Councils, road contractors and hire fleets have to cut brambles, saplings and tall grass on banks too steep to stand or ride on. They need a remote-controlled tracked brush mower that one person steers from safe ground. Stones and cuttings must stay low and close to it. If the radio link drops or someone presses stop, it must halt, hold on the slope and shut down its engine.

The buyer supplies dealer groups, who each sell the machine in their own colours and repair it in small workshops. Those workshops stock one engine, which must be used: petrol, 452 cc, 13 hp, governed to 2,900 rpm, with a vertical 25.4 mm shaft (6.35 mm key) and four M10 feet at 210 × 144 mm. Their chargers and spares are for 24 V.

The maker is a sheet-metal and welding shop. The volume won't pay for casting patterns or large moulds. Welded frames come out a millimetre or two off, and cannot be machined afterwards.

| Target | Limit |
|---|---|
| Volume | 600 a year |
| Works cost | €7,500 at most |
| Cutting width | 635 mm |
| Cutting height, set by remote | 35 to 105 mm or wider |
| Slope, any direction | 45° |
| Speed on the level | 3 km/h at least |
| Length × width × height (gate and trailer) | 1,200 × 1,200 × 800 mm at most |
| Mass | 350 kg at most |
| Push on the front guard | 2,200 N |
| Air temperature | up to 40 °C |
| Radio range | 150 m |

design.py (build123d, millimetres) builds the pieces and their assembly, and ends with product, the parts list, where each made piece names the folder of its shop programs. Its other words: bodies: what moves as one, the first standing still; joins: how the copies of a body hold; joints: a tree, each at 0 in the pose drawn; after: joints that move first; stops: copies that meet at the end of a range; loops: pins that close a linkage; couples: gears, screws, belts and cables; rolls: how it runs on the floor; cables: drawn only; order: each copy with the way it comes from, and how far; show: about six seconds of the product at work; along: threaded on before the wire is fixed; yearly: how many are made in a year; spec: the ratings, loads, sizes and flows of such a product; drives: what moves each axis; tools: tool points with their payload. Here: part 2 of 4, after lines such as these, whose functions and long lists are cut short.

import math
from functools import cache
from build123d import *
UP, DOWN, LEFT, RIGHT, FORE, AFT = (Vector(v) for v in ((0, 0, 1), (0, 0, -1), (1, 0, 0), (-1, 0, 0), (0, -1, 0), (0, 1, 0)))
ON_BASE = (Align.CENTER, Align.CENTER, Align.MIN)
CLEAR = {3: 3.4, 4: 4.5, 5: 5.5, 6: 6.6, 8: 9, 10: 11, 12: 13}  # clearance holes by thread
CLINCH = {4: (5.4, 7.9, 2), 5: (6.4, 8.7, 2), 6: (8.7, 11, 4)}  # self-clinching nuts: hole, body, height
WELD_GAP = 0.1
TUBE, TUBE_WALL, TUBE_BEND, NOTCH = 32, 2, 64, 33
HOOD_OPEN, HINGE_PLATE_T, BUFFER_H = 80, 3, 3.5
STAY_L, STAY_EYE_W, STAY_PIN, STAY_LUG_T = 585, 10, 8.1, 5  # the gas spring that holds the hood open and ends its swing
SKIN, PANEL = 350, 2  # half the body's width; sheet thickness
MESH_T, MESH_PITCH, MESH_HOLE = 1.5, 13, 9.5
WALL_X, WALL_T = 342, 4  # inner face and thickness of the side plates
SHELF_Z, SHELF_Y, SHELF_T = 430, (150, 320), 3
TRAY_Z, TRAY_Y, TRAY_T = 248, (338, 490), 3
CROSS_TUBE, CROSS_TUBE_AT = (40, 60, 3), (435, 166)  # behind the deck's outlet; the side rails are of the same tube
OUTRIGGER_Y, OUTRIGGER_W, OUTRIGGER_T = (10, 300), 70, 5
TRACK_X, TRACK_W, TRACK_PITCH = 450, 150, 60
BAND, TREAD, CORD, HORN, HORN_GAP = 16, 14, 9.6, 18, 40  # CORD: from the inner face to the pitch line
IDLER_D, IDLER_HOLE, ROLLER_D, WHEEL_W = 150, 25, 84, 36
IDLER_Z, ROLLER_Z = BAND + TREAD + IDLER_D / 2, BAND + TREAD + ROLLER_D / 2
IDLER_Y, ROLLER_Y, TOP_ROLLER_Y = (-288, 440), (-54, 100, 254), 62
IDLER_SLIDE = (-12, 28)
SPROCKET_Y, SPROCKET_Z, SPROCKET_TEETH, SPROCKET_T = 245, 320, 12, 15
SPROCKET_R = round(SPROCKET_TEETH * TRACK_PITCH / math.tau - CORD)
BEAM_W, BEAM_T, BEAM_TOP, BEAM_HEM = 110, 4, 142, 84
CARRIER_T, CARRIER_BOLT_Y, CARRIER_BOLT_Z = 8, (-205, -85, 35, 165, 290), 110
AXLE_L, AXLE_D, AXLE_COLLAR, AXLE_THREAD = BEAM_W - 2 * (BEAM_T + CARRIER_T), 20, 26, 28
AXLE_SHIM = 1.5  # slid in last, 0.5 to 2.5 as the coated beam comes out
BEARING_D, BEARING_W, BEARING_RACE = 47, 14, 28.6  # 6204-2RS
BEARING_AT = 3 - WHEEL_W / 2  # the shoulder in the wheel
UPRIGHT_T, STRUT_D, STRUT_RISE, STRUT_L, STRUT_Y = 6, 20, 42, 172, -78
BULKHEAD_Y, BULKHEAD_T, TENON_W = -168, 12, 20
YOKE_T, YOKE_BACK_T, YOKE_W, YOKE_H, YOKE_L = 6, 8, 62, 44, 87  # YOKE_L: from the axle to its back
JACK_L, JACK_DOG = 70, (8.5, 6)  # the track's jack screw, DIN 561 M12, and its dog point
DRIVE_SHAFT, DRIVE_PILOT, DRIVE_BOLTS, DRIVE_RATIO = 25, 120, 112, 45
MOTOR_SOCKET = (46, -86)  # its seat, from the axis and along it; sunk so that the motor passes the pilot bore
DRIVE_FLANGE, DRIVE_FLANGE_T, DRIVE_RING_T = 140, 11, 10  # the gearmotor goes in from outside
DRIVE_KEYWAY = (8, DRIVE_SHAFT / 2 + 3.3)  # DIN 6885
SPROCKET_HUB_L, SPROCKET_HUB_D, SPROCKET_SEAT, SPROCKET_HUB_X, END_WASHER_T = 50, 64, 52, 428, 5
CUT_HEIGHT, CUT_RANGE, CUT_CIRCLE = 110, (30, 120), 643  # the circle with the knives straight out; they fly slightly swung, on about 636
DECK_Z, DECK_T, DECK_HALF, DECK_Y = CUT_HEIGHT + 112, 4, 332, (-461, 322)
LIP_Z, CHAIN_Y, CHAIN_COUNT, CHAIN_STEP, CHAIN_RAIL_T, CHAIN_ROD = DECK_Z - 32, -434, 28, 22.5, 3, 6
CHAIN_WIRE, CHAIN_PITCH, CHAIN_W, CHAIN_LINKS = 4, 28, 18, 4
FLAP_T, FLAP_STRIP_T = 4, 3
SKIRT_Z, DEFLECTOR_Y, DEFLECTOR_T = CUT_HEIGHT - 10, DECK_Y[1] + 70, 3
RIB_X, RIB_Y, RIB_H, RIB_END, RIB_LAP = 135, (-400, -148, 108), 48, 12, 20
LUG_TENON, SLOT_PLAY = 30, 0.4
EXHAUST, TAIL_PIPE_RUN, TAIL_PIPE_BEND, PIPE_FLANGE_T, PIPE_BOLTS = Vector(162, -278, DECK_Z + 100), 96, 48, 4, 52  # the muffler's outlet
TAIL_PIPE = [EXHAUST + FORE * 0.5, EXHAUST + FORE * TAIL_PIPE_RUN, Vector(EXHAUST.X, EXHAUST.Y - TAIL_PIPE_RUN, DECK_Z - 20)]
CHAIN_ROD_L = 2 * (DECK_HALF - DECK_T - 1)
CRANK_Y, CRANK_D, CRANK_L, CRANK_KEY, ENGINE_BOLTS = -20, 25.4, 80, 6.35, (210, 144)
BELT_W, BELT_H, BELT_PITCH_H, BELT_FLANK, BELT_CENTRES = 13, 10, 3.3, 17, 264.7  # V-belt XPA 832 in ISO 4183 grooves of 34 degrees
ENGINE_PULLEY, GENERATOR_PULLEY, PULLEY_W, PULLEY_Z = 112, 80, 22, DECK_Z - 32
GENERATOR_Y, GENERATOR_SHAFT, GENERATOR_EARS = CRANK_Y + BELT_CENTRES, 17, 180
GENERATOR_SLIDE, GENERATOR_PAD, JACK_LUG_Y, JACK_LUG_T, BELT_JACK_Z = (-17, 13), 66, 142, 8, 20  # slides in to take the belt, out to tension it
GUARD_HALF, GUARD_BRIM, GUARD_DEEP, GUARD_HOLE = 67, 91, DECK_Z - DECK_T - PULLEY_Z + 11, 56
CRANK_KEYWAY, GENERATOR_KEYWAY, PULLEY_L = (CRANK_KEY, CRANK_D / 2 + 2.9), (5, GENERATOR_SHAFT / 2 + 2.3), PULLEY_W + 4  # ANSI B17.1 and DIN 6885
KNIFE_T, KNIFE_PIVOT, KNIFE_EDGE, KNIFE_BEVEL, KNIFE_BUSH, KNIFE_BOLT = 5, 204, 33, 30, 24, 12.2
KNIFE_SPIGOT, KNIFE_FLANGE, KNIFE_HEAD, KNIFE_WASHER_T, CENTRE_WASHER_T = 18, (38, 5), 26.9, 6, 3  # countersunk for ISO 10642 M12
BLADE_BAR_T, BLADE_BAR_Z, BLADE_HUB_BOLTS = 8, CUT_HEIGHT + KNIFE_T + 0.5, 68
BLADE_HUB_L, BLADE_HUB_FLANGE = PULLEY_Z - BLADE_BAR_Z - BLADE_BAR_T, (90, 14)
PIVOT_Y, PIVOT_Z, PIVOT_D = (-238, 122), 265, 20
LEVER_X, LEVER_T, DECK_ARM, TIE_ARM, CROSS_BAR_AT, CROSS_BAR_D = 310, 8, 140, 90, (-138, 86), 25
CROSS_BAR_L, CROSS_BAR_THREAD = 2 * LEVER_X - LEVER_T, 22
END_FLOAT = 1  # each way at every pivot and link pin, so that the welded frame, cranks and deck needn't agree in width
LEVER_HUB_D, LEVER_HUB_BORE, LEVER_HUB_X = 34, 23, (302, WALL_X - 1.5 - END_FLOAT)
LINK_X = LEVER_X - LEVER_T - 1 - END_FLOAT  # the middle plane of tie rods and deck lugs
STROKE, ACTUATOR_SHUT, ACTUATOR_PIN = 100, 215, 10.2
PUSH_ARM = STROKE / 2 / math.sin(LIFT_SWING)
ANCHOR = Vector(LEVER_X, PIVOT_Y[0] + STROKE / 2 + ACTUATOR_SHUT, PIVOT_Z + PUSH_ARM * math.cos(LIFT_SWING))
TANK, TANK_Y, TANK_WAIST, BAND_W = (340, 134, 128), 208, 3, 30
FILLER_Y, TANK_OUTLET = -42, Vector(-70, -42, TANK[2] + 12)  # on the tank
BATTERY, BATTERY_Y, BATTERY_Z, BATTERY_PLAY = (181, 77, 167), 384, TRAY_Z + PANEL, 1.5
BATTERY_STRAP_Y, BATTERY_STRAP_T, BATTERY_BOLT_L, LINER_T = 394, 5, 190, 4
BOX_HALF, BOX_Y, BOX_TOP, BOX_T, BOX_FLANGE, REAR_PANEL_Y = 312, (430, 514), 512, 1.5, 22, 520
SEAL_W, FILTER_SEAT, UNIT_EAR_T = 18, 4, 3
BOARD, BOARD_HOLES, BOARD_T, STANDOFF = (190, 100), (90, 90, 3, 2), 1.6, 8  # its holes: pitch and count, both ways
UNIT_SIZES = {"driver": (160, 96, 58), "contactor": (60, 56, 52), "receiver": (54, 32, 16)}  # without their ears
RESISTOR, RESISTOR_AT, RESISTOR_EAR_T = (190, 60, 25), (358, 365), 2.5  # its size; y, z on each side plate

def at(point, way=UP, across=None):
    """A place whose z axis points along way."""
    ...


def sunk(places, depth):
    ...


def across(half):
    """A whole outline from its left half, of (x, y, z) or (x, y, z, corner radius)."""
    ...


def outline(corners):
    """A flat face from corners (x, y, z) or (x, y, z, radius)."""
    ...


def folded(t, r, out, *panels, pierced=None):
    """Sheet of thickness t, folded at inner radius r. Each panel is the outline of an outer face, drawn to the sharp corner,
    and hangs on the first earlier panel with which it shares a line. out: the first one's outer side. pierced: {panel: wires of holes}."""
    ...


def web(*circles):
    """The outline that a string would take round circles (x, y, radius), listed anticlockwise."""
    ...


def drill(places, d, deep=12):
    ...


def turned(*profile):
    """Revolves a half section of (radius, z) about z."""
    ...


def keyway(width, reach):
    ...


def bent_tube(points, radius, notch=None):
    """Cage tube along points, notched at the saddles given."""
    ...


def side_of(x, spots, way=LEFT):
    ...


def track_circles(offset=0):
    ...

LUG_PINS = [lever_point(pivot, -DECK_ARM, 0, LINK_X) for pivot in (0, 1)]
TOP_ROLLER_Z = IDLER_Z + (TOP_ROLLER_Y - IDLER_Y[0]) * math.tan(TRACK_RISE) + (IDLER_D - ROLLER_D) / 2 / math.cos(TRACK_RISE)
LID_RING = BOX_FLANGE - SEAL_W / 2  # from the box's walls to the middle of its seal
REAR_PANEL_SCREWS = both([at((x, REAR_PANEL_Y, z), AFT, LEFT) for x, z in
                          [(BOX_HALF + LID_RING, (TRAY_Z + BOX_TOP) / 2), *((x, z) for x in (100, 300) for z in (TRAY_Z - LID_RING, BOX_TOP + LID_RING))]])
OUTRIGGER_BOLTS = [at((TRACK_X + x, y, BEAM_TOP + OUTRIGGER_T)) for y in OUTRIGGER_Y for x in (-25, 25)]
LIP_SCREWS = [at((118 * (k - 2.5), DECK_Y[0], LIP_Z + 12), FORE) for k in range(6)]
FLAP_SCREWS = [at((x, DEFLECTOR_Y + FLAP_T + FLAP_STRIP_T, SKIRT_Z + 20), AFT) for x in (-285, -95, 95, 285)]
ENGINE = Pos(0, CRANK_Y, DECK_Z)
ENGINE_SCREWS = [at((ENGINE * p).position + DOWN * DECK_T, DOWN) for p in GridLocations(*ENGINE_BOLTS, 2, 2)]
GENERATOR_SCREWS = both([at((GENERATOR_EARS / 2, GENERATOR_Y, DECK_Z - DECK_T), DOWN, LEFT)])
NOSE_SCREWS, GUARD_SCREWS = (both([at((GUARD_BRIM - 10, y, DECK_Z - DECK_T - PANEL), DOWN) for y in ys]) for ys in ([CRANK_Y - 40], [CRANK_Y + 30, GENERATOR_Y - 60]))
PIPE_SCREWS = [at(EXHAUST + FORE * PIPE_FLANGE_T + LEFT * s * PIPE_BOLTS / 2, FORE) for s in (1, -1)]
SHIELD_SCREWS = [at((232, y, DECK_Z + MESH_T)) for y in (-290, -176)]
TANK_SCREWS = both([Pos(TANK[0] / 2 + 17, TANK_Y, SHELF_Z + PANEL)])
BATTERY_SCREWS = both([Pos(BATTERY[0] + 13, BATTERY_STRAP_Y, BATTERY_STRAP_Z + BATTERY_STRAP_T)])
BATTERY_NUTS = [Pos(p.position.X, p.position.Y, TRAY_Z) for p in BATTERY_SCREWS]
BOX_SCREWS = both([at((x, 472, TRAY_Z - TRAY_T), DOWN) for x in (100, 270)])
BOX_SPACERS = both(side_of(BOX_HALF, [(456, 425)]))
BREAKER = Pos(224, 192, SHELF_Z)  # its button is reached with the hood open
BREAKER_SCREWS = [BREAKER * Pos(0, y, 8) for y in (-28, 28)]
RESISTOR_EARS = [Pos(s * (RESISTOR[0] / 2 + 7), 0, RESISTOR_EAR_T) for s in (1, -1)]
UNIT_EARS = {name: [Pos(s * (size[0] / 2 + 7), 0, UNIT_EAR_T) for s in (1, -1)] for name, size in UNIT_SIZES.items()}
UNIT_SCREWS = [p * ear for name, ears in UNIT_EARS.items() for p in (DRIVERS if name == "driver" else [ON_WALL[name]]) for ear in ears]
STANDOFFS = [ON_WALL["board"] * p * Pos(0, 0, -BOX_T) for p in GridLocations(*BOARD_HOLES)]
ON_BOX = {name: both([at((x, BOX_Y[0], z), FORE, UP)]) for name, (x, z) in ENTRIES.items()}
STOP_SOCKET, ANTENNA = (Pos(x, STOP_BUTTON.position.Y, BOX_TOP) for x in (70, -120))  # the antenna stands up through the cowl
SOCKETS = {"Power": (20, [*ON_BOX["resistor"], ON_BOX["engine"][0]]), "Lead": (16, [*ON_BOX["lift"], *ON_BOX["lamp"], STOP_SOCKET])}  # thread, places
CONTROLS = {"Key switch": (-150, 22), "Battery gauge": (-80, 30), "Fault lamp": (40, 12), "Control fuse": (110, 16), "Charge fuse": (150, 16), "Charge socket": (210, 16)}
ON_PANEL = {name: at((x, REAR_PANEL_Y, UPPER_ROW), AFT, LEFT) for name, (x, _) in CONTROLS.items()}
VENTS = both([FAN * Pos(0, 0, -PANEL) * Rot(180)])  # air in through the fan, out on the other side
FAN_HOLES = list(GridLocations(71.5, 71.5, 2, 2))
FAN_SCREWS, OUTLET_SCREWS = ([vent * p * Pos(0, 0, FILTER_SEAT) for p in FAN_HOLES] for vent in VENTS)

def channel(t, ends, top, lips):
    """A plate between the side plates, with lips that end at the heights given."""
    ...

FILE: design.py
def make_tray():
    with BuildPart() as tray:
        add(channel(TRAY_T, TRAY_Y, TRAY_Z, [TRAY_Z - 24, TRAY_Z - 24]))
        drill(BATTERY_NUTS, CLINCH[6][0])
        drill(BOX_SCREWS, CLEAR[6])
    return tray.part


# Track units

def make_outrigger():
    half, tip = OUTRIGGER_W / 2, TRACK_X + 42
    root = WALL_X + WALL_T + CROSS_TUBE[0]
    gusset = lambda y: [(root, y, BEAM_TOP), (tip, y, BEAM_TOP), (tip, y, BEAM_TOP + 25, 4), (root, y, BEAM_TOP + 48)]
    with BuildPart() as outrigger:
        add(folded(OUTRIGGER_T, 5, DOWN, [(root, -half, BEAM_TOP), (tip, -half, BEAM_TOP), (tip, half, BEAM_TOP), (root, half, BEAM_TOP)], gusset(half), gusset(-half)))
        drill([Pos(0, -OUTRIGGER_Y[0]) * p for p in OUTRIGGER_BOLTS[:2]], CLEAR[10])
    return outrigger.part


def idler_slot(plane):
    with BuildSketch(plane) as slot:
        with Locations((IDLER_Y[0] + sum(IDLER_SLIDE) / 2, IDLER_Z)):
            SlotCenterToCenter(IDLER_SLIDE[1] - IDLER_SLIDE[0], CLEAR[12])
    extrude(slot.sketch, BEAM_W, both=True, mode=Mode.SUBTRACT)


def make_track_beam():
    half, front, rear = BEAM_W / 2, IDLER_Y[0] - 42, IDLER_Y[1] + 28
    cheek = lambda x: [(x, front, BEAM_TOP), (x, rear, BEAM_TOP), (x, rear, BEAM_HEM, 20), (x, front, BEAM_HEM, 20)]
    with BuildPart() as beam:
        add(folded(BEAM_T, 4, UP, across([(half, front, BEAM_TOP), (half, rear, BEAM_TOP)]), cheek(half), cheek(-half)))
        with BuildSketch(Plane.XY.offset(BEAM_TOP)):  # the idlers stand through the top, and a ratchet ring spanner reaches the jack screw's head
            with Locations((0, rear)):
                RectangleRounded(HORN_GAP + 32, 2 * 110, 8)
            with Locations((0, front)):
                RectangleRounded(HORN_GAP + 40, 2 * (BULKHEAD_Y + JACK_L - 2 - front), 8)
        extrude(amount=-BEAM_T, mode=Mode.SUBTRACT)
        idler_slot(Plane.YZ)
        drill(side_of(0, [(IDLER_Y[1], IDLER_Z)]), CLEAR[12], BEAM_W)
        drill(side_of(0, [(y, CARRIER_BOLT_Z) for y in CARRIER_BOLT_Y]), CLEAR[8], BEAM_W)
        drill([Pos(-TRACK_X) * p for p in OUTRIGGER_BOLTS], CLEAR[10])
    return beam.part


def make_bulkhead():
    """Its tenons sit in both roller carriers, and the jack screw runs in its thread."""
    with BuildPart() as bulkhead:
        with BuildSketch(Plane.XZ):
            with Locations((0, 3)):
                Rectangle(AXLE_L - 0.6, YOKE_H)
                Rectangle(AXLE_L + 2 * CARRIER_T - 1, TENON_W)
            Circle(12 / 2, mode=Mode.SUBTRACT)
        extrude(amount=BULKHEAD_T, dir=AFT)
    return bulkhead.part


def make_yoke_arm():
    """Two straddle the front idler, and push both ends of its axle."""
    with BuildPart() as arm:
        with BuildSketch(Plane.YZ):
            Circle(YOKE_H / 2)
            Rectangle(YOKE_L - YOKE_BACK_T, YOKE_H, align=(Align.MIN, Align.CENTER))
            Circle(AXLE_COLLAR / 2 + 0.3, mode=Mode.SUBTRACT)
        extrude(amount=YOKE_T / 2, both=True)
    return arm.part


def make_yoke_back():
    with BuildPart() as back:
        with BuildSketch(Plane.XZ):
            RectangleRounded(YOKE_W + 6, YOKE_H, 2)
            Circle(JACK_DOG[0] / 2 + 0.25, mode=Mode.SUBTRACT)
        extrude(amount=YOKE_BACK_T)
    return back.part


def make_upright():
    base = [(92, BEAM_TOP, 0), (212, BEAM_TOP, 0), (236, 180, 12), (146, 250, 60), (90, TOP_ROLLER_Z + 20, 14), (40, TOP_ROLLER_Z + 14, 14), (22, 252, 30), (70, 205, 40)]
    windows = [[(142, 158), (192, 158), (188, 186), (148, 190)], [(128, 206), (156, 204), (124, 238)], [(98, 214), (114, 208), (106, 244), (88, 242)], [(70, 256), (104, 256), (90, 282), (72, 280)]]
    with BuildPart() as upright:
        with BuildSketch(Plane.YZ):
            add(outline([(y, z, 0, r) for y, z, r in base]))
            for window in windows:
                add(outline([(y, z, 0, 4) for y, z in window]), mode=Mode.SUBTRACT)
            with Locations((54, 246), (50, 274)):
                Circle(7, mode=Mode.SUBTRACT)
            with Locations((TOP_ROLLER_Y, TOP_ROLLER_Z)):
                Circle(CLEAR[12] / 2, mode=Mode.SUBTRACT)
        extrude(amount=UPRIGHT_T / 2, dir=LEFT, both=True)
    return upright.part


def make_strut():
    with BuildPart() as strut:
        with BuildSketch(Plane.XY.offset(-STRUT_D)):
            Circle(STRUT_D / 2)
            Circle(STRUT_D / 2 - 2, mode=Mode.SUBTRACT)
        extrude(amount=STRUT_L + STRUT_D)
        split(bisect_by=Plane((0, 0, 0), z_dir=UP.rotate(Axis.X, 90 - STRUT_RISE)))
    return strut.part


def make_roller_carrier():
    top, hem, front, rear = BEAM_TOP - 12, BEAM_HEM + 2, IDLER_Y[0] - 38, IDLER_Y[1] + 24
    ears = [c for y in ROLLER_Y for c in ((y - 50, hem, 20), (y - 16, ROLLER_Z - 19, 12), (y + 16, ROLLER_Z - 19, 12), (y + 50, hem, 20))]
    with BuildPart() as carrier:
        with BuildSketch(Plane.YZ):
            add(outline([(y, z, 0, r) for y, z, r in [(front, hem, 16), *ears, (rear, hem, 16), (rear, top, 12), (front, top, 12)]]))
            with Locations((IDLER_Y[1], IDLER_Z), *((y, ROLLER_Z) for y in ROLLER_Y)):
                Circle(CLEAR[12] / 2, mode=Mode.SUBTRACT)
            with Locations(*((y, CARRIER_BOLT_Z) for y in CARRIER_BOLT_Y)):
                Circle(8 / 2, mode=Mode.SUBTRACT)
            with Locations((BULKHEAD_Y + BULKHEAD_T / 2, IDLER_Z + 3)):
                Rectangle(BULKHEAD_T + 0.6, TENON_W + 0.6, mode=Mode.SUBTRACT)
        extrude(amount=CARRIER_T / 2, dir=LEFT, both=True)
        idler_slot(Plane.YZ)
    return carrier.part


CIRCLIP_GROOVE = (49.5, 1.85)  # DIN 472, 47 x 1.75
IDLER_HOLES = [p.position for p in PolarLocations(49, 6)]


def wheel(d):
    half, seat, clip = WHEEL_W / 2, BEARING_D / 2, BEARING_AT + 2 * BEARING_W
    turned((20.5, -half), (d / 2 - 2, -half), (d / 2, 2 - half), (d / 2, half - 2), (d / 2 - 2, half), (seat + 0.8, half), (seat, half - 0.8), (seat, BEARING_AT), (20.5, BEARING_AT))
    with Locations((0, 0, clip)):
        Cylinder(CIRCLIP_GROOVE[0] / 2, CIRCLIP_GROOVE[1], align=ON_BASE, mode=Mode.SUBTRACT)


def make_idler():
    with BuildPart() as idler:
        wheel(IDLER_D)
        drill(IDLER_HOLES, IDLER_HOLE, WHEEL_W)
    return idler.part


def make_roller():
    with BuildPart() as roller:
        wheel(ROLLER_D)
    return roller.part


def make_axle():
    half, r, end = AXLE_L / 2 - AXLE_SHIM, AXLE_D / 2, AXLE_L / 2 - 0.3  # short, so that the bolt clamps the spacer
    with BuildPart() as axle:
        turned((0, -half), (AXLE_COLLAR / 2 - 0.5, -half), (AXLE_COLLAR / 2, 0.5 - half), (AXLE_COLLAR / 2, BEARING_AT), (r, BEARING_AT), (r, end - 1), (r - 1, end), (0, end))
        drill([Pos(0, 0, -half), Pos(0, 0, end)], 12, AXLE_THREAD)
    return axle.part


def sleeve(outside, bore, length, edge=0.5):
    a, b = bore / 2, outside / 2
    turned((a + edge, 0), (b - edge, 0), (b, edge), (b, length - edge), (b - edge, length), (a + edge, length), (a, length - edge), (a, edge))


def make_axle_spacer():
    with BuildPart() as spacer:
        sleeve(AXLE_COLLAR, AXLE_D + 0.5, AXLE_L / 2 - BEARING_AT - 2 * BEARING_W)
    return spacer.part


def make_sprocket():
    with BuildPart() as sprocket:
        with BuildSketch():
            Circle(SPROCKET_R)
            with PolarLocations(SPROCKET_R, SPROCKET_TEETH):
                add(outline([(-3, -11, 0), (11, -5, 0, 3), (11, 5, 0, 3), (-3, 11, 0)]))
            with PolarLocations(64, 6):
                Circle(21, mode=Mode.SUBTRACT)
            Circle(SPROCKET_SEAT / 2 + 0.15, mode=Mode.SUBTRACT)
        extrude(amount=SPROCKET_T / 2, dir=UP, both=True)
    return sprocket.part


def make_sprocket_hub():
    bore, step, seat = DRIVE_SHAFT / 2, TRACK_X - SPROCKET_T / 2 - SPROCKET_HUB_X, SPROCKET_SEAT / 2
    with BuildPart() as hub:
        turned((bore + 0.8, 0), (SPROCKET_HUB_D / 2 - 1, 0), (SPROCKET_HUB_D / 2, 1), (SPROCKET_HUB_D / 2, step), (seat, step), (seat, SPROCKET_HUB_L - 1), (seat - 1, SPROCKET_HUB_L),
               (bore + 0.8, SPROCKET_HUB_L), (bore, SPROCKET_HUB_L - 0.8), (bore, 0.8))
        keyway(*DRIVE_KEYWAY)
    return hub.part


def make_end_washer():
    with BuildPart() as washer:
        Cylinder(25, END_WASHER_T, align=ON_BASE)
        Hole(CLEAR[10] / 2)
    return washer.part


def make_track():
    """Bought: a corded rubber track with steel cores, drawn in place round its wheels."""
    band = lambda offset: Plane.YZ * web(*track_circles(offset))
    line = band(CORD).outer_wire()
    count, crown = round(line.length / TRACK_PITCH), line.param_at_point((0, SPROCKET_Y, SPROCKET_Z + SPROCKET_R + CORD))
    block = [(75, 7), (75, 23), (55, 23), (42, 10), (30, 10), (15, 15), (12, 1), (26, -6), (28, -21), (42, -21), (45, -6), (58, 7)]
    links = []
    for k in range(count):
        u = (crown + k / count) % 1
        out = LEFT.cross(line.tangent_at(u))
        links.append(at(line.position_at(u), out if out.dot(line.position_at(u) - Vector(0, 150, 170)) > 0 else -out, LEFT))
    with BuildPart() as tread:
        for side in (1, -1):
            extrude(outline([(side * x, y, BAND - CORD - 5) for x, y in block]), TREAD + 5, UP)
    with BuildPart() as horns:
        for side in (1, -1):
            extrude(outline([(side * HORN_GAP / 2, y, z - CORD) for y, z in ((-14, 3), (14, 3), (6, -HORN), (-6, -HORN))]), 14, LEFT * side)
    with BuildPart() as track:
        extrude(band(BAND), TRACK_W / 2, both=True)
        extrude(band(0), TRACK_W / 2, both=True, mode=Mode.SUBTRACT)
        with Locations(*links):
            add([*tread.solids(), *horns.solids()])
            with Locations((0, 0, -CORD + 4)):
                Box(SPROCKET_T + 7, 28, 18, mode=Mode.SUBTRACT)  # pockets for the sprocket's teeth
        split(bisect_by=Plane.XY)
    return track.part


# Deck and cutter

def slide_slots(width, xs, shape):
    """Slots in the deck for what slides with the generator."""
    with BuildSketch(Plane.XY.offset(DECK_Z)) as slots:
        with Locations(*((x, GENERATOR_Y + sum(GENERATOR_SLIDE) / 2) for x in xs)):
            shape(GENERATOR_SLIDE[1] - GENERATOR_SLIDE[0] + width, width, rotation=90)
    extrude(slots.sketch, -DECK_T, mode=Mode.SUBTRACT)


def make_deck():
    (front, rear), half = DECK_Y, DECK_HALF - DECK_T - 0.5
    skirt = lambda x: [(x, front, DECK_Z), (x, rear, DECK_Z), (x, rear, SKIRT_Z, 20), (x, front + 100, SKIRT_Z, 100), (x, front, CUT_HEIGHT + 2, 22)]
    lip = across([(x, front, z, r) for x, z, r in ((half - 12, LIP_Z, 3), (half - 12, CUT_HEIGHT + 24, 4), (half, CUT_HEIGHT + 24, 0), (half, DECK_Z, 0))])
    with BuildPart() as deck:
        add(folded(DECK_T, 4, UP, across([(DECK_HALF, y, DECK_Z) for y in DECK_Y]), lip, across([(half, rear, DECK_Z), (half, rear, SKIRT_Z)]), skirt(DECK_HALF), skirt(-DECK_HALF)))
        with BuildSketch(Plane((0, rear, CUT_HEIGHT + 40), LEFT, AFT)):  # cuttings leave here, into the deflector
            with GridLocations(200, 0, 3, 1):
                RectangleRounded(180, 52, 10)
        with BuildSketch(Plane.XY.offset(DECK_Z)):  # for the lugs' tenons
            with Locations(*((s * p.X, p.Y) for p in LUG_PINS for s in (1, -1))):
                Rectangle(LEVER_T + SLOT_PLAY, LUG_TENON + SLOT_PLAY)
        extrude(amount=-DECK_T, mode=Mode.SUBTRACT)
        drill([ENGINE], 70.4)
        drill([Pos(TAIL_PIPE[-1].X, TAIL_PIPE[-1].Y, DECK_Z)], TUBE + 6, 6)
        slide_slots(44, [0], SlotOverall)
        slide_slots(8 + SLOT_PLAY, [p.position.X for p in GENERATOR_SCREWS], Rectangle)  # they keep the bolts' square necks from turning
        drill(ENGINE_SCREWS, CLEAR[10])
        drill(LIP_SCREWS, CLEAR[6], 8)
        drill(NOSE_SCREWS + GUARD_SCREWS + SHIELD_SCREWS, CLINCH[6][0])
    return deck.part


def make_deflector():
    """Stands behind the deck's windows down to the skirts' level, and turns cuttings and stones to the ground."""
    half, wall, y, brow, knee = DECK_HALF - DECK_T - 0.5, DECK_Y[1] + WELD_GAP, DEFLECTOR_Y, CUT_HEIGHT + 78, CUT_HEIGHT + 58
    roof = half - DEFLECTOR_T - 0.5
    cheek = lambda x: [(x, y, knee), (x, y, SKIRT_Z), (x, wall, SKIRT_Z), (x, wall, brow)]
    with BuildPart() as deflector:
        add(folded(DEFLECTOR_T, 3, AFT, across([(half, y, knee), (half, y, SKIRT_Z)]), across([(roof, y, knee), (roof, wall + 0.9, brow)]), cheek(half), cheek(-half)))
        drill(FLAP_SCREWS, CLINCH[6][0])
    return deflector.part


def rib(plane, corners, slots, rise):
    """Stands on edge on the deck; its slots, upward or downward from RIB_LAP, lap with the ribs that cross it."""
    with BuildPart() as plate:
        with BuildSketch(plane):
            add(outline([(u, v, 0) for u, v in corners]))
            with Locations(*((u, RIB_LAP + rise * (RIB_H - SLOT_PLAY) / 2) for u in slots)):
                Rectangle(DECK_T + SLOT_PLAY, RIB_H, mode=Mode.SUBTRACT)
        extrude(amount=DECK_T / 2, both=True)
    return plate.part


def make_long_rib():
    front, rear, low = RIB_Y[0] - 10, DECK_Y[1] - 10, 22  # low enough to pass under the drive motors
    return rib(Plane.YZ, [(front, 0), (rear, 0), (rear, low), (170, low), (120, RIB_H), (-200, RIB_H), (front, 30)], RIB_Y, 1)


def make_cross_rib():
    half = LINK_X - LEVER_T / 2 - WELD_GAP
    return rib(Plane.XZ, across([(half, 0), (half, RIB_END), (RIB_X + 15, RIB_H)]), (RIB_X, -RIB_X), -1)


def make_jack_lug():
    with BuildPart() as lug:
        with BuildSketch(Plane.XZ):
            Circle(14)
            Polygon((-22, -BELT_JACK_Z), (22, -BELT_JACK_Z), (14, 0), (-14, 0), align=None)
            Circle(8 / 2, mode=Mode.SUBTRACT)
        extrude(amount=JACK_LUG_T, dir=AFT)
    return lug.part


def make_tail_pipe():
    """Leads the exhaust out of the engine bay, down through the deck ahead of the knives, whose draught cools it."""
    return bent_tube(TAIL_PIPE, TAIL_PIPE_BEND)


def make_pipe_flange():
    with BuildPart() as flange:
        with BuildSketch():
            add([web((0, 0, TUBE / 2 + 7), (s * PIPE_BOLTS / 2, 0, 8)) for s in (1, -1)])
            Circle(TUBE / 2 + WELD_GAP, mode=Mode.SUBTRACT)
        extrude(amount=PIPE_FLANGE_T, dir=UP)
        drill([Pos(s * PIPE_BOLTS / 2) for s in (1, -1)], CLEAR[6])
    return flange.part


def deck_lug(hole, fore, aft):
    """Its foot runs from fore to aft of the eye; a tenon places it in the deck."""
    drop = LUG_PINS[0].Z - DECK_Z
    with BuildPart() as lug:
        with BuildSketch(Plane.YZ):
            Circle(16)
            Polygon((fore, -drop), (aft, -drop), (aft, RIB_END - drop), (22, -26), (16, 0), (-16, 0), (-22, -26), (fore, RIB_END - drop), align=None)
            with Locations((0, -drop)):
                Rectangle(LUG_TENON, 2 * DECK_T - 1)
            add(hole, mode=Mode.SUBTRACT)
        extrude(amount=LEVER_T / 2, both=True)
    return lug.part


def make_deck_lug():
    """The rear pair carries the engine, in pressed bushes, through the cross ribs at both its ends."""
    return deck_lug(Circle(12 / 2), round(RIB_Y[1] - LUG_PINS[1].Y) - 5, round(RIB_Y[2] - LUG_PINS[1].Y) + 5)


def make_slotted_lug():
    """The front pair only steadies the deck. Its bushes slide in slots, so that the welded deck and frame needn't agree in length."""
    return deck_lug(SlotCenterToCenter(4, 12.2), -32, 32)


CHAIN_X = [(k - (CHAIN_COUNT - 1) / 2) * CHAIN_STEP for k in range(CHAIN_COUNT)]


def make_chain_rail():
    half, y = DECK_HALF - DECK_T - 6, DECK_Y[0] + DECK_T
    with BuildPart() as rail:
        add(folded(CHAIN_RAIL_T, 3, DOWN, across([(half, y, LIP_Z), (half, CHAIN_Y + 17, LIP_Z, 3)]), across([(half, y, LIP_Z), (half, y, DECK_Z - 2 * DECK_T - 1, 3)])))
        with BuildSketch(Plane.XY.offset(LIP_Z)):
            with Locations(*((x, CHAIN_Y) for x in CHAIN_X)):
                SlotOverall(CHAIN_W + 3, CHAIN_WIRE + 1.5, rotation=90)
        extrude(amount=CHAIN_RAIL_T, mode=Mode.SUBTRACT)
        drill(LIP_SCREWS, CLINCH[6][0], 8)
    return rail.part


def make_chain_rod():
    with BuildPart() as rod:
        Cylinder(CHAIN_ROD / 2, CHAIN_ROD_L)
    return rod.part


def rear_strip(y, t, low):
    half = DECK_HALF - DECK_T - 8
    extrude(outline(across([(half, y, SKIRT_Z + 32, 4), (half, y, low, 4)])), t, AFT)
    drill(FLAP_SCREWS, CLEAR[6])


def make_rear_flap():
    with BuildPart() as flap:
        rear_strip(DEFLECTOR_Y, FLAP_T, SKIRT_Z - 14)
    return flap.part


def make_flap_strip():
    with BuildPart() as strip:
        rear_strip(DEFLECTOR_Y + FLAP_T, FLAP_STRIP_T, SKIRT_Z + 8)
    return strip.part


def hat(t, half, high, edge, out, *lips):
    """A hat section along y, open at z = 0; half and high are its outside sizes, edge the corners (x, y, radius) of a brim from front to rear."""
    ends, brim = (edge[0][1], edge[-1][1]), math.copysign(t, high)
    panel = lambda a, b: [(a[0], ends[0], a[1]), (a[0], ends[1], a[1]), (b[0], ends[1], b[1]), (b[0], ends[0], b[1])]
    return folded(t, t, out, panel((-half, high), (half, high)), *(panel((s * half, high), (s * half, brim)) for s in (1, -1)),
                  *([(s * half, ends[1], brim), (s * half, ends[0], brim), *((s * x, y, brim, r) for x, y, r in edge)] for s in (1, -1)), *lips)


def guard_half(edge, shut, screws):
    """The guard is split at the crankshaft, so that it comes off with the cutter in place; a lip shuts each half's far end."""
    lip = across([(GUARD_HALF - PANEL - 0.5, shut, z) for z in (-GUARD_DEEP, -1)])
    with BuildPart() as guard:
        add(Pos(0, 0, DECK_Z - DECK_T) * hat(PANEL, GUARD_HALF, -GUARD_DEEP, edge, DOWN, lip))
        drill([Pos(0, CRANK_Y, PULLEY_Z - 10)], GUARD_HOLE, 6)
        drill(screws, CLEAR[6], 6)
    return guard.part


def make_belt_guard():
    step, rear, narrow = GENERATOR_Y - 40, GENERATOR_Y + 64, GUARD_HALF + 11  # its brims pass the generator's bolts
    return guard_half([(GUARD_BRIM, CRANK_Y + 0.5, 4), (GUARD_BRIM, step, 4), (narrow, step, 2), (narrow, rear, 2)], rear, GUARD_SCREWS)


def make_guard_nose():
    front = CRANK_Y - 72
    return guard_half([(GUARD_BRIM, front, 4), (GUARD_BRIM, CRANK_Y - 0.5, 4)], front, NOSE_SCREWS)


def make_exhaust_shield():
    x, top, ends = 218, DECK_Z + 178, (-310, -128)
    (front, rear), foot, notch = ends, DECK_Z + MESH_T, (RIB_Y[1] - 10, DECK_Z + 40)  # it steps over the middle rib
    with BuildPart() as shield:
        add(folded(MESH_T, 2, LEFT, [(x, front, foot), (x, notch[0], foot), (x, *notch, 3), (x, rear, notch[1], 3), (x, rear, top), (x, front, top)],
                   [(x, front, top), (x, rear, top), (110, rear, top, 8), (110, front, top, 8)],
                   [(x, front, foot), (x, notch[0], foot), (x + 26, notch[0], foot, 4), (x + 26, front, foot, 4)]))
        with BuildSketch(Plane((x, sum(ends) / 2, DECK_Z + 100), AFT, LEFT)):
            with GridLocations(22, 56, 7, 2):
                SlotOverall(44, 8, rotation=90)
        extrude(amount=-MESH_T, mode=Mode.SUBTRACT)
        drill(SHIELD_SCREWS, CLEAR[6], 4)
    return shield.part


def pulley(pitch_d, bore, key, hub_d):
    rim, root, mid, length = pitch_d / 2 + BELT_PITCH_H, pitch_d / 2 - 11, PULLEY_W / 2, PULLEY_L  # groove for section SPA
    floor = BELT_W / 2 - (rim - root) * math.tan(math.radians(BELT_FLANK))
    turned((bore / 2 + 0.5, 0), (rim - 0.5, 0), (rim, 0.5), (rim, mid - BELT_W / 2), (root, mid - floor), (root, mid + floor), (rim, mid + BELT_W / 2), (rim, PULLEY_W - 0.5), (rim - 0.5, PULLEY_W),
           (hub_d / 2, PULLEY_W), (hub_d / 2, length - 0.5), (hub_d / 2 - 0.5, length), (bore / 2 + 0.5, length), (bore / 2, length - 0.5), (bore / 2, 0.5))
    keyway(*key)


def make_engine_pulley():
    with BuildPart() as wheel:
        pulley(ENGINE_PULLEY, CRANK_D, CRANK_KEYWAY, 44)
    return wheel.part


def make_generator_pulley():
    with BuildPart() as wheel:
        pulley(GENERATOR_PULLEY, GENERATOR_SHAFT, GENERATOR_KEYWAY, 32)
    return wheel.part


BLADE_HUB_SCREWS = [Pos(0, s * BLADE_HUB_BOLTS / 2) for s in (1, -1)]


def make_blade_hub():
    bore, rim, t = CRANK_D / 2, BLADE_HUB_FLANGE[0] / 2, BLADE_HUB_FLANGE[1]
    with BuildPart() as hub:
        turned((bore + 0.8, 0), (rim - 1, 0), (rim, 1), (rim, t - 1), (rim - 1, t), (25, t), (25, BLADE_HUB_L - 1), (24, BLADE_HUB_L), (bore + 0.8, BLADE_HUB_L), (bore, BLADE_HUB_L - 0.8), (bore, 0.8))
        keyway(*CRANK_KEYWAY)
        drill(BLADE_HUB_SCREWS, 10, 20)
    return hub.part


def make_blade_bar():
    with BuildPart() as bar:
        with BuildSketch():
            add([web((0, 0, 58), (s * KNIFE_PIVOT, 0, 28)) for s in (1, -1)])
            Circle(11.5 / 2, mode=Mode.SUBTRACT)
        extrude(amount=BLADE_BAR_T, dir=UP)
        drill(BLADE_HUB_SCREWS, CLEAR[10])
        drill([Pos(s * KNIFE_PIVOT) for s in (1, -1)], KNIFE_SPIGOT)
    return bar.part


# The edge sweeps back to a corner that is the knife's outermost point as it flies, and that stays in the cutting circle however it swings
KNIFE_CORNER, KNIFE_RELIEF = 12, 9  # the corner ahead of the pivot; the heel inward of the corner
KNIFE_ROOT, KNIFE_TIP = Vector(42, -KNIFE_EDGE), Vector(round(math.sqrt((CUT_CIRCLE / 2 - KNIFE_PIVOT) ** 2 - KNIFE_CORNER ** 2), 1), -KNIFE_CORNER)


def knife_blank():
    back, heel, wing = 24, KNIFE_TIP.X - KNIFE_RELIEF, Vector(0, 34).rotate(Axis.X, 25)
    return folded(KNIFE_T, 15, DOWN,
                  [(-26, -24, 0, 20), (32, -24, 0), KNIFE_ROOT, KNIFE_TIP, (heel, back + 4, 0), (-26, back + 4, 0, 20)],
                  [(52, back + 4, 0), (heel - 5, back + 4, 0), *((x, back + 4 + wing.Y, wing.Z, 5) for x in (heel - 16, 58))],
                  pierced={0: [Wire.make_circle(KNIFE_BUSH / 2 + 0.2)]})


def make_knife():
    with BuildPart() as knife:
        add(knife_blank())
        edge = KNIFE_TIP - KNIFE_ROOT
        with BuildSketch(Plane(KNIFE_ROOT, UP.cross(edge), edge)):  # the cutting edge, ground from above
            Polygon((0, 0), (KNIFE_T / math.tan(math.radians(KNIFE_BEVEL)), KNIFE_T), (0, KNIFE_T), align=None)
        extrude(amount=2 * edge.length, both=True, mode=Mode.SUBTRACT)
    return knife.part

def make_knife_bush(allowance=0):
    """Its spigot takes the knife's pull into the bar, and the screw's head lies flush in its flange, above the skirts."""
    high, (flange, t), bore, sink = BLADE_BAR_Z - CUT_HEIGHT, KNIFE_FLANGE, KNIFE_BOLT / 2, KNIFE_HEAD / 2
    r, spigot, top = KNIFE_BUSH / 2 + allowance, KNIFE_SPIGOT / 2 - 0.02 + allowance, high + BLADE_BAR_T - 0.5
    with BuildPart() as bush:
        turned((bore, sink - bore - t), (sink, -t), (flange / 2 - 2.5, -t), (flange / 2, 2.5 - t), (flange / 2, 0), (r, 0), (r, high), (spigot, high), (spigot, top - 0.6), (spigot - 0.6, top), (bore, top))
    return bush.part


# Lift

PIVOT_CLIP_X, PIVOT_GROOVE = LEVER_HUB_X[0] - 1.5 - END_FLOAT, (19, 1.3)  # DIN 471, 20 x 1.2
PIVOT_GROOVE_AT = WALL_X + WALL_T - PIVOT_CLIP_X
PIVOT_L = PIVOT_GROOVE_AT + 4


def make_pivot_pin():
    r = PIVOT_D / 2 - 0.05
    with BuildPart() as pin:
        turned((0, -6), (20, -6), (22, -4), (22, 0), (r, 0), (r, PIVOT_L - 1), (r - 1, PIVOT_L), (0, PIVOT_L))
        with BuildSketch(Plane.XY.offset(PIVOT_GROOVE_AT)):
            Circle(PIVOT_D)
            Circle(PIVOT_GROOVE[0] / 2, mode=Mode.SUBTRACT)
        extrude(amount=PIVOT_GROOVE[1], mode=Mode.SUBTRACT)
    return pin.part


def lever(*arms):
    with BuildSketch(Plane.YZ) as blank:
        add([web((0, 0, 28), *arm) for arm in arms])
        Circle(LEVER_HUB_D / 2 + 0.1, mode=Mode.SUBTRACT)
    extrude(blank.sketch, LEVER_T / 2, both=True)
    drill(side_of(0, [(-DECK_ARM, 0), (0, TIE_ARM)]), 8)


def make_front_lever():
    with BuildPart() as crank:
        lever([(*CROSS_BAR_AT, 18), (-DECK_ARM, 0, 17)], [(0, PUSH_ARM, 14)])
        drill(side_of(0, [CROSS_BAR_AT]), CLEAR[10])
        drill(side_of(0, [(0, PUSH_ARM)]), ACTUATOR_PIN)
    return crank.part


def make_rear_lever():
    with BuildPart() as crank:
        lever([(-DECK_ARM, 0, 17)], [(0, TIE_ARM, 16)])
    return crank.part


def make_lever_hub():
    """The lever is welded against its shoulder."""
    bore, seat, step, length = LEVER_HUB_BORE / 2, LEVER_HUB_D / 2, LEVER_X + LEVER_T / 2 - LEVER_HUB_X[0], LEVER_HUB_X[1] - LEVER_HUB_X[0]
    with BuildPart() as hub:
        turned((bore + 0.5, 0), (seat - 0.5, 0), (seat, 0.5), (seat, step), (seat + 2, step), (seat + 2, length - 0.5), (seat + 1.5, length), (bore + 0.5, length), (bore, length - 0.5), (bore, 0.5))
    return hub.part


def make_cross_bar():
    with BuildPart() as bar:
        Cylinder(CROSS_BAR_D / 2, CROSS_BAR_L)
        drill([Pos(0, 0, s * CROSS_BAR_L / 2) for s in (1, -1)], 10, CROSS_BAR_THREAD)
    return bar.part


def make_tie_rod():
    span = PIVOT_Y[1] - PIVOT_Y[0]
    with BuildPart() as rod:
        with BuildSketch(Plane.YZ):
            with Locations((span / 2, 0)):
                SlotCenterToCenter(span, 26)
        extrude(amount=LEVER_T / 2, both=True)
        drill(side_of(0, [(0, 0), (span, 0)]), 12)
    return rod.part


def make_anchor():
    """Its tail lies on the shelf, which takes the actuator's pull in its plane."""
    reach, top = SHELF_Y[0] - ANCHOR.Y - WELD_GAP, SHELF_Z - ANCHOR.Z + WELD_GAP
    with BuildPart() as anchor:
        with BuildSketch(Plane.YZ):
            Circle(13)
            Polygon((0, -12), (reach, -12), (reach, top), (reach + 90, top), (reach + 90, top + 6), (reach - 10, top + 14), (24, 10), (0, 10), align=None)
            Circle(ACTUATOR_PIN / 2, mode=Mode.SUBTRACT)
        extrude(amount=LEVER_T / 2, both=True)
    return anchor.part


# Straps, control box and board

def make_tank_strap():
    foot = TANK_SCREWS[0].position.X + 11
    with BuildPart() as band:
        add(hat(PANEL, TANK[0] / 2 - TANK_WAIST + PANEL + 0.5, TANK[2] - TANK_WAIST + LINER_T + PANEL, [(foot, s * BAND_W / 2, 4) for s in (-1, 1)], UP))
        drill([Pos(p.position.X, 0, 0) for p in TANK_SCREWS], CLEAR[6], 4)
    return band.part


def make_battery_strap():
    """Two long bolts draw it down on batteries of any make."""
    x = BATTERY_SCREWS[0].position.X
    with BuildPart() as bar:
        with BuildSketch():
            RectangleRounded(2 * (x + 10), BAND_W, 4)
        extrude(amount=BATTERY_STRAP_T)
        drill([Pos(s * x) for s in (1, -1)], CLEAR[6])
    return bar.part


def make_battery_cradle():
    half, side, high = BATTERY[0] + 2 * BATTERY_PLAY + PANEL, BATTERY[1] / 2 + BATTERY_PLAY + PANEL, 20
    end = lambda x: [(x, 8 - side, 0), (x, side - 8, 0), (x, side - 8, high, 5), (x, 8 - side, high, 5)]
    with BuildPart() as cradle:
        add(folded(PANEL, PANEL, DOWN, across([(half, -side, 0), (half, side, 0)]), *(across([(half - 8, y, 0), (half - 8, y, high, 5)]) for y in (-side, side)), end(half), end(-half)))
    return cradle.part


def make_control_box():
    """A flange runs all round its mouth, for the lid's seal. Its corner seams are closed with a bead of sealant after coating"""
    front, rear, gap, ear, rim = BOX_Y[0], BOX_Y[1] - BOX_T, BOX_T + 0.3, 3.5, BOX_HALF + BOX_FLANGE
    side = lambda x: [(x, front, TRAY_Z + gap), (x, front, BOX_TOP - gap), (x, rear, BOX_TOP - gap), (x, rear, TRAY_Z + gap)]
    ends = lambda z, way: [(BOX_HALF, z - way * gap), (BOX_HALF + ear, z - way * gap), (BOX_HALF + ear, z + way * (ear - 0.8)), (rim, z + way * (ear - 0.8))]
    side_flange = lambda s: [(s * x, rear, z) for x, z in ends(TRAY_Z, -1) + ends(BOX_TOP, 1)[::-1]]
    long_flange = lambda z, way: across([(BOX_HALF - gap, rear, z), (BOX_HALF - gap, rear, z + way * ear), (rim, rear, z + way * ear), (rim, rear, z + way * BOX_FLANGE, 3)])
    with BuildPart() as box:
        add(folded(BOX_T, BOX_T, FORE, across([(BOX_HALF, front, TRAY_Z), (BOX_HALF, front, BOX_TOP)]), side(BOX_HALF), side(-BOX_HALF),
                   *(across([(BOX_HALF - gap, y, z) for y in (front, rear)]) for z in (TRAY_Z, BOX_TOP)),
                   side_flange(1), side_flange(-1), long_flange(TRAY_Z, -1), long_flange(BOX_TOP, 1)))
        for thread, places in ((40, ON_BOX["motor"]), (20, ON_BOX["battery"]), (12, [ANTENNA]), *SOCKETS.values()):
            drill(places, thread + 0.3, 4)
        drill(BOX_SPACERS, CLEAR[6], 4)
        drill(UNIT_SCREWS, CLINCH[4][0], 6)
        drill(STANDOFFS, 4.2, 4)
        drill(BOX_SCREWS, CLINCH[6][0], 8)
        drill(REAR_PANEL_SCREWS, CLINCH[5][0], 9)
    return box.part


def make_rear_panel():
    """The control box's lid: a pan that clears the side plates, and that ten screws draw onto the seal."""
    y, over = REAR_PANEL_Y, BOX_FLANGE + 5
    half, low, top = BOX_HALF + over, TRAY_Z - over, BOX_TOP + over
    flange = lambda x: [(x, y, low + 3), (x, y, top - 3), (x, y - 20, top - 3, 4), (x, y - 20, low + 3, 4)]
    with BuildPart() as panel:
        add(folded(PANEL, 2, AFT, across([(half, y, low), (half, y, top)]), flange(half), flange(-half),
                   *(across([(half - 3, y, z), (half - 3, y - 20, z, 4)]) for z in (low, top))))
        for name, (_, thread) in CONTROLS.items():
            drill([ON_PANEL[name]], thread + 0.3, 4)
        with Locations(ON_PANEL["Key switch"]):  # the notch that keeps it from turning
            Box(3.2, 13, 8, align=(Align.CENTER, Align.MAX, Align.CENTER), mode=Mode.SUBTRACT)
        drill(VENTS, 76, 4)
        drill(FAN_SCREWS, CLEAR[4], 8)
        drill(OUTLET_SCREWS, CLINCH[4][0], 8)
        drill(REAR_PANEL_SCREWS, CLEAR[5], 4)
    return panel.part


def make_control_board():
    with BuildPart() as board:
        with BuildSketch():
            Rectangle(*BOARD)
            with GridLocations(*BOARD_HOLES):
                Circle(3.2 / 2, mode=Mode.SUBTRACT)
        extrude(amount=BOARD_T)
    return board.part


# Bought units

def disc(d, low, high, x=0, y=0, mode=Mode.ADD):
    with Locations((x, y, min(low, high))):
        Cylinder(d / 2, abs(high - low), align=ON_BASE, mode=mode)


def block(xs, ys, zs, r=0, mode=Mode.ADD):
    extrude(outline([(x, y, zs[0], r) for x, y in ((xs[0], ys[0]), (xs[1], ys[0]), (xs[1], ys[1]), (xs[0], ys[1]))]), zs[1] - zs[0], UP, mode=mode)


def key_seat(width, length, floor, z):
    with BuildSketch(Plane((floor, 0, z), UP, LEFT)) as seat:
        SlotOverall(length, width)
    extrude(seat.sketch, 10, mode=Mode.SUBTRACT)


def make_key(width, high, length):
    with BuildPart() as key:
        with BuildSketch(Plane((0, 0, 0), UP, LEFT)):
            SlotOverall(length, width)
        extrude(amount=high)
    return key.part


CRANK_KEY_AT, GENERATOR_KEY_AT, DRIVE_KEY_AT = (CRANK_D / 2 - 3.6, -43), (GENERATOR_SHAFT / 2 - 3, -19), (DRIVE_SHAFT / 2 - 4, 109)  # floor of the seat, its middle


def make_engine_block():
    with BuildPart() as engine:
        disc(70, -DECK_T, 0)  # spigot
        turned((0, 0), (50, 0), (50, 6), (112, 6), (122, 14), (122, 58), (112, 64), (112, 190), (0, 190))  # sump and crankcase
        for p in GridLocations(*ENGINE_BOLTS, 2, 2):
            disc(34, 0, 58, p.position.X, p.position.Y)
        with Locations(at((0, -100, 122), FORE, LEFT)):
            Box(104, 108, 150, align=ON_BASE)  # cylinder and head
            with Locations(*((0, 0, 22 + 14 * k) for k in range(9))):
                Box(140, 132, 4)  # fins
        block((-52, 52), (-296, -250), (76, 168), 14)  # rocker cover
        disc(64, 70, 190, 122, 72)  # starter
        disc(26, 40, 186, -112, 62)  # oil filler
        with Locations(at((0, -205, 118), LEFT)):
            Cylinder(17, 196)  # inlet and exhaust stubs
        disc(40.4, -DECK_T, 180, mode=Mode.SUBTRACT)
        disc(140, 89.8, 154.2, mode=Mode.SUBTRACT)  # crank chamber
        drill(list(GridLocations(*ENGINE_BOLTS, 2, 2)), 10, 26)
    return engine.part


def make_engine_shroud():
    with BuildPart() as shroud:
        turned((0, 190), (145, 190), (145, 262), (128, 286), (104, 290), (96, 308), (0, 308))
        with BuildSketch(Plane.YZ):
            Polygon((-250, 190), (-80, 190), (-80, 280), (-150, 272), (-250, 238), align=None)
        extrude(amount=84, both=True)
        with Locations((0, 0, 308)):
            with PolarLocations(62, 18):
                Box(54, 7, 8, mode=Mode.SUBTRACT)  # fan screen
        block((-196, -98), (-280, -132), (78, 226), 22)  # air cleaner and carburettor
        block((-110, -80), (-230, -150), (192, 222))
    return shroud.part


MUFFLER_NUTS = [ENGINE.inverse() * p for p in sunk(PIPE_SCREWS, PIPE_FLANGE_T)]


def make_muffler():
    outlet = ENGINE.inverse() * at(EXHAUST, FORE)
    with BuildPart() as muffler:
        block((98, 206), (outlet.position.Y, -108), (56, 164), 10)
        drill([outlet], TUBE - 2 * TUBE_WALL, 40)
        drill(MUFFLER_NUTS, 6, 12)
    return muffler.part


def make_crankshaft():
    with BuildPart() as shaft:
        disc(40, PULLEY_Z + PULLEY_L - DECK_Z, 179)
        disc(120, 90, 106)  # crank webs
        disc(120, 138, 154)
        disc(CRANK_D - 0.02, -CRANK_L, 0)
        key_seat(CRANK_KEY, 64, *CRANK_KEY_AT)
        disc(11.1, -CRANK_L, 32 - CRANK_L, mode=Mode.SUBTRACT)  # 7/16-20 UNF
    return shaft.part


def make_generator():
    with BuildPart() as generator:
        with BuildSketch():
            add([web((0, 0, 64), (s * GENERATOR_EARS / 2, 0, 18)) for s in (1, -1)])
        extrude(amount=12, dir=UP)
        drill([Pos(p.position.X) for p in GENERATOR_SCREWS], CLEAR[8], 20)
        turned((0, 12), (62, 12), (62, 30), (68, 30), (68, 106), (64, 106), (64, 140), (54, 150), (0, 150))  # stator; above it fan, rectifier and regulator
        with Locations((0, 0, 150)):
            with PolarLocations(34, 14):
                Box(24, 5, 6, mode=Mode.SUBTRACT)
        block((-10, 10), (-GENERATOR_PAD, -55), (12, 30))  # for the jack screw
        block((-14, 14), (-86, -55), (112, 136), 4)  # plus and minus studs, under their boot
        disc(24.4, 0, 130, mode=Mode.SUBTRACT)
        disc(65, 29.8, 106.2, mode=Mode.SUBTRACT)  # stator bore
    return generator.part


def make_generator_rotor():
    with BuildPart() as rotor:
        disc(24, PULLEY_Z + PULLEY_L - DECK_Z, 129)
        disc(64, 30, 106)  # magnet drum
        disc(GENERATOR_SHAFT - 0.02, PULLEY_Z + 0.5 - DECK_Z, 0)
        key_seat(5, 20, *GENERATOR_KEY_AT)
        drill([Pos(0, 0, PULLEY_Z - DECK_Z)], 6, 16)
    return rotor.part


def make_belt():
    r1, r2 = ENGINE_PULLEY / 2, GENERATOR_PULLEY / 2
    low = BELT_W / 2 - BELT_H * math.tan(math.radians(BELT_FLANK))
    line = web((0, 0, r1), (0, BELT_CENTRES, r2)).outer_wire()
    start, way = line.position_at(0), line.tangent_at(0)
    out = way.cross(UP) * math.copysign(1, way.cross(UP).dot(start - Vector(0, BELT_CENTRES / 2)))
    with BuildPart() as belt:
        sweep(outline([start + out * a + UP * b for a, b in ((BELT_PITCH_H, -BELT_W / 2), (BELT_PITCH_H, BELT_W / 2), (BELT_PITCH_H - BELT_H, low), (BELT_PITCH_H - BELT_H, -low))]), line)
    return belt.part


def make_reducer():
    with BuildPart() as reducer:
        half, r, face = DRIVE_FLANGE / 2, DRIVE_PILOT / 2, WALL_T + DRIVE_FLANGE_T
        block((-half, half), (-half, half), (WALL_T, face), 14)
        turned((0, -60), (r - 2, -60), (r, -58), (r, face), (42, face), (35, 80), (0, 80))
        disc(32.4, -20, 80, mode=Mode.SUBTRACT)
        drill(list(GridLocations(DRIVE_BOLTS, DRIVE_BOLTS, 2, 2)), CLEAR[10], 20)
    return reducer.part


MOTOR_SEAT = at((0, *MOTOR_SOCKET), AFT)


def make_drive_motor():
    with BuildPart() as motor:
        with BuildSketch(Plane.XY.offset(-60)):
            Circle(52)
            with PolarLocations(53, 24):
                Rectangle(10, 3)  # fins
        extrude(amount=-152)
        turned((0, -212), (58, -212), (58, -224), (45, -224), (45, -257), (40, -262), (0, -262))  # end shield and brake
        with Locations(MOTOR_SEAT):
            Cylinder(22, 20, align=ON_BASE, mode=Mode.SUBTRACT)
            Cylinder(15, 10, align=ON_BASE)  # socket
    return motor.part


def make_drive_shaft():
    end = SPROCKET_HUB_X + SPROCKET_HUB_L - 1 - WALL_X
    with BuildPart() as shaft:
        disc(32, -19.8, SPROCKET_HUB_X - WALL_X)
        disc(DRIVE_SHAFT - 0.02, 0, end)
        key_seat(8, 40, *DRIVE_KEY_AT)
        drill([Pos(0, 0, end)], 10, 24)
    return shaft.part


EYE_W, MOTOR_OFF = 24, 40


def eye(z, way):
    with Locations((0, 0, z)):
        Cylinder(ACTUATOR_PIN / 2, 2 * EYE_W, rotation=(90, 0, 0), mode=Mode.SUBTRACT)
        with Locations((0, 0, way * 6)):
            Box(2 * EYE_W, LEVER_T + 0.4, 50, mode=Mode.SUBTRACT)


def make_actuator():
    with BuildPart() as housing:
        with BuildSketch(Plane.XY.offset(22)):
            with Locations((-MOTOR_OFF / 2, 0)):
                SlotCenterToCenter(MOTOR_OFF, 46)
        extrude(amount=32)  # gear case
        block((-13, 13), (-EYE_W / 2, EYE_W / 2), (-13, 22), 3)
        disc(35, 54, 176)
        disc(38, 176, 190)  # wiper cap
        disc(40, 54, 134, -MOTOR_OFF)
        disc(10, 10, 22, -MOTOR_OFF)  # lead
        disc(EYE_W + 0.3, 50, 190, mode=Mode.SUBTRACT)
        eye(0, -1)
    return housing.part


def make_actuator_rod():
    with BuildPart() as rod:
        disc(EYE_W, 52, ACTUATOR_SHUT + 13)
        eye(ACTUATOR_SHUT, 0.5)
    return rod.part


def make_chain():
    r = (CHAIN_W - CHAIN_WIRE) / 2
    with BuildPart() as link:
        with BuildSketch(Plane.XZ, mode=Mode.PRIVATE) as loop:
            SlotOverall(CHAIN_PITCH + CHAIN_WIRE, 2 * r, rotation=90)
        with BuildSketch():
            with Locations((r, 0)):
                Circle(CHAIN_WIRE / 2)
        sweep(path=loop.sketch.wire())
    return Part([Pos(0, 0, -CHAIN_PITCH / 2 - k * (CHAIN_PITCH - 0.02)) * Rot(0, 0, 90 * (k + 1)) * link.part.solid() for k in range(CHAIN_LINKS)])


def make_tank():
    with BuildPart() as tank:
        Box(*TANK, align=ON_BASE)
        fillet(tank.edges(), 16)
        with BuildSketch(Plane.XZ):  # a waist for the strap
            Rectangle(2 * TANK[0], 3 * TANK[2])
            RectangleRounded(TANK[0] - 2 * TANK_WAIST, 2 * (TANK[2] - TANK_WAIST), 13, mode=Mode.SUBTRACT)
        extrude(amount=BAND_W / 2 + 0.2, both=True, mode=Mode.SUBTRACT)
        disc(40, TANK[2] - 10, TANK[2] + 6, 0, FILLER_Y)
        disc(50, TANK[2] + 6, TANK[2] + 22, 0, FILLER_Y)  # cap in the middle; a float shuts its vent when fuel reaches it
        disc(18, TANK[2] - 4, TANK_OUTLET.Z + 7, TANK_OUTLET.X, TANK_OUTLET.Y)  # outlet; inside, its weighted hose follows the fuel into the lowest corner
        with Locations(at(TANK_OUTLET, RIGHT)):
            Cylinder(4, 22, align=ON_BASE)
    return tank.part


def make_battery():
    with BuildPart() as battery:
        Box(*BATTERY, align=ON_BASE)
        fillet(battery.edges(), 3)
        for x in (-74, 74):
            disc(14, BATTERY[2], BATTERY[2] + 5, x, -26)
    return battery.part


def make_strap_liner():
    with BuildPart() as liner:
        Box(290, BAND_W, LINER_T, align=ON_BASE)
    return liner.part


def make_breaker():
    with BuildPart() as breaker:
        block((-24, 24), (-35, 35), (0, 8), 6)
        block((-24, 24), (-21, 21), (8, 36), 4)
        disc(10, 36, 40, 13, -11)  # trip button
        drill([BREAKER.inverse() * p for p in BREAKER_SCREWS], CLEAR[6])
    return breaker.part


def make_clip(bundle, band, legs, reach, hole):
    with BuildPart() as clip:
        with BuildSketch(Plane.XZ):
            Rectangle(reach + 5, legs, align=(Align.MIN, Align.MIN))
            with Locations((0, bundle / 2 + band)):
                Circle(bundle / 2 + band)
                Circle(bundle / 2, mode=Mode.SUBTRACT)
        extrude(amount=5 + (bundle > 10), both=True)
        drill([Pos(reach)], hole, 3)
    return clip.part


def stay_eye(z, shoulder):
    with Locations((0, 0, z)):
        Cylinder(8, STAY_EYE_W, rotation=(0, 90, 0))
        disc(STAY_EYE_W - 1, 0, shoulder)
        Cylinder(STAY_PIN / 2, 2 * STAY_EYE_W, rotation=(0, 90, 0), mode=Mode.SUBTRACT)


def make_stay_tube():
    with BuildPart() as tube:
        turned((0, 20), (9, 20), (9, 312), (4.1, 312), (4.1, 300), (7.1, 300), (7.1, 24), (0, 24))
        stay_eye(0, 20)
    return tube.part


def make_stay_rod():
    with BuildPart() as rod:
        turned((0, 290), (7, 290), (7, 300), (4, 300), (4, STAY_L - 20), (0, STAY_L - 20))
        stay_eye(STAY_L, -20)
    return rod.part


def make_hood_buffer():
    with BuildPart() as buffer:
        turned((0, -10), (3, -10), (3, 0), (8, 0), (7, BUFFER_H), (0, BUFFER_H))
    return buffer.part


def wall_unit(name):
    wide, high, deep = UNIT_SIZES[name]
    block((-wide / 2, wide / 2), (-high / 2, high / 2), (0, deep), 4)
    block((-wide / 2 - 13, wide / 2 + 13), (-8, 8), (0, UNIT_EAR_T), 3)
    drill(UNIT_EARS[name], CLEAR[4], 4)


def make_driver():
    with BuildPart() as driver:
        wall_unit("driver")
        with Locations((0, 0, UNIT_SIZES["driver"][2])):
            with GridLocations(0, 10, 1, 8):
                Box(UNIT_SIZES["driver"][0], 6, 20, mode=Mode.SUBTRACT)
    return driver.part


def make_contactor():
    with BuildPart() as contactor:
        wall_unit("contactor")
    return contactor.part


def make_brake_resistor():
    long, wide, high = RESISTOR
    with BuildPart() as resistor:
        block((-long / 2, long / 2), (-wide / 2, wide / 2), (0, high))
        block((-long / 2 - 13, long / 2 + 13), (-15, 15), (0, RESISTOR_EAR_T), 3)
        with Locations(*((0, y, high) for y in (-20, -10, 10, 20))):
            Box(long, 4, 5, mode=Mode.SUBTRACT)
        drill(RESISTOR_EARS, CLEAR[4], 4)
    return resistor.part


def make_receiver():
    with BuildPart() as receiver:
        wall_unit("receiver")
    return receiver.part


def make_fan():
    with BuildPart() as fan:
        block((-40, 40), (-40, 40), (0, 25), 4)
        disc(76, 0, 25, mode=Mode.SUBTRACT)
        disc(35, 0, 24)
        with PolarLocations(28, 4):
            Box(24, 4, 3, align=ON_BASE)
        with Locations((0, 0, 14)):
            with PolarLocations(26, 7):
                Box(20, 22, 1.2, rotation=(40, 0, 0))
        drill(FAN_HOLES, 4, 30)
    return fan.part


def make_vent_filter():
    with BuildPart() as vent:
        block((-42, 42), (-42, 42), (0, FILTER_SEAT), 5)
        block((-31, 31), (-40, 40), (FILTER_SEAT, 12), 3)
        with Locations((0, 0, 12)):
            with GridLocations(0, 10, 1, 7):
                Box(54, 6, 2 * (12 - FILTER_SEAT), mode=Mode.SUBTRACT)  # louvres, down to the mat
        drill(FAN_HOLES, CLEAR[4], FILTER_SEAT)
    return vent.part


BOBBIN_ENDS = [at((0, 0, 0), DOWN), Pos(0, 0, WALL_X - BOX_HALF)]


def make_box_spacer():
    """Rubber, so that it takes up the frame's tolerance."""
    with BuildPart() as spacer:
        disc(20, 0, WALL_X - BOX_HALF)
        drill(BOBBIN_ENDS, 6, 8)
    return spacer.part


def make_box_seal():
    with BuildPart() as seal:
        with BuildSketch(Plane((0, BOX_Y[1], (TRAY_Z + BOX_TOP) / 2), LEFT, AFT)):
            for side, mode in ((1, Mode.ADD), (-1, Mode.SUBTRACT)):
                Rectangle(2 * (BOX_HALF + LID_RING) + side * SEAL_W, BOX_TOP - TRAY_Z + 2 * LID_RING + side * SEAL_W, mode=mode)
        extrude(amount=REAR_PANEL_Y - PANEL - BOX_Y[1])
        drill(REAR_PANEL_SCREWS, CLEAR[5])
    return seal.part


def make_control(thread, head, deep, nib=False):
    """A round panel device; its collar sits on z = 0."""
    with BuildPart() as control:
        turned((0, -deep), (thread / 2, -deep), (thread / 2, 0), (thread / 2 + 3.5, 0), (thread / 2 + 3.5, 3), (thread / 2, 5), (thread / 2 - 2, 5), (thread / 2 - 2, head), (0, head))
        if nib:
            block((-1.5, 1.5), (-12.8, -10), (-PANEL, 0))
    return control.part


def make_contacts(wide, long, deep):
    """The contact block that clips on behind a 22 mm head."""
    with BuildPart() as contacts:
        block((-wide / 2, wide / 2), (-long / 2, long / 2), (-deep, -16), 2)
    return contacts.part


def make_stop_button():
    with BuildPart() as button:
        turned((0, -16), (11, -16), (11, 0), (14.75, 0), (14.75, 11), (10, 11), (10, 20), (20, 22), (20, 32), (14, 38), (0, 39))
    return button.part


def make_panel_nut(thread):
    with BuildPart() as nut:
        hexagon(thread + 6, -5, 0)
        Hole(thread / 2)
    return nut.part


def make_gland(thread, long, holes):
    """holes: (x, y, diameter) of those in its sealing insert."""
    r = thread / 2
    with BuildPart() as gland:
        turned((0, -9), (r, -9), (r, 0), (r + 1.5, 0), (r + 1.5, long - 6), (r - 1, long), (0, long))
        hexagon(thread + 4, 0, 6)
        hexagon(thread + 4, 9, long - 8)
        for x, y, d in holes:
            drill([Pos(x, y)], d, 40)
    return gland.part
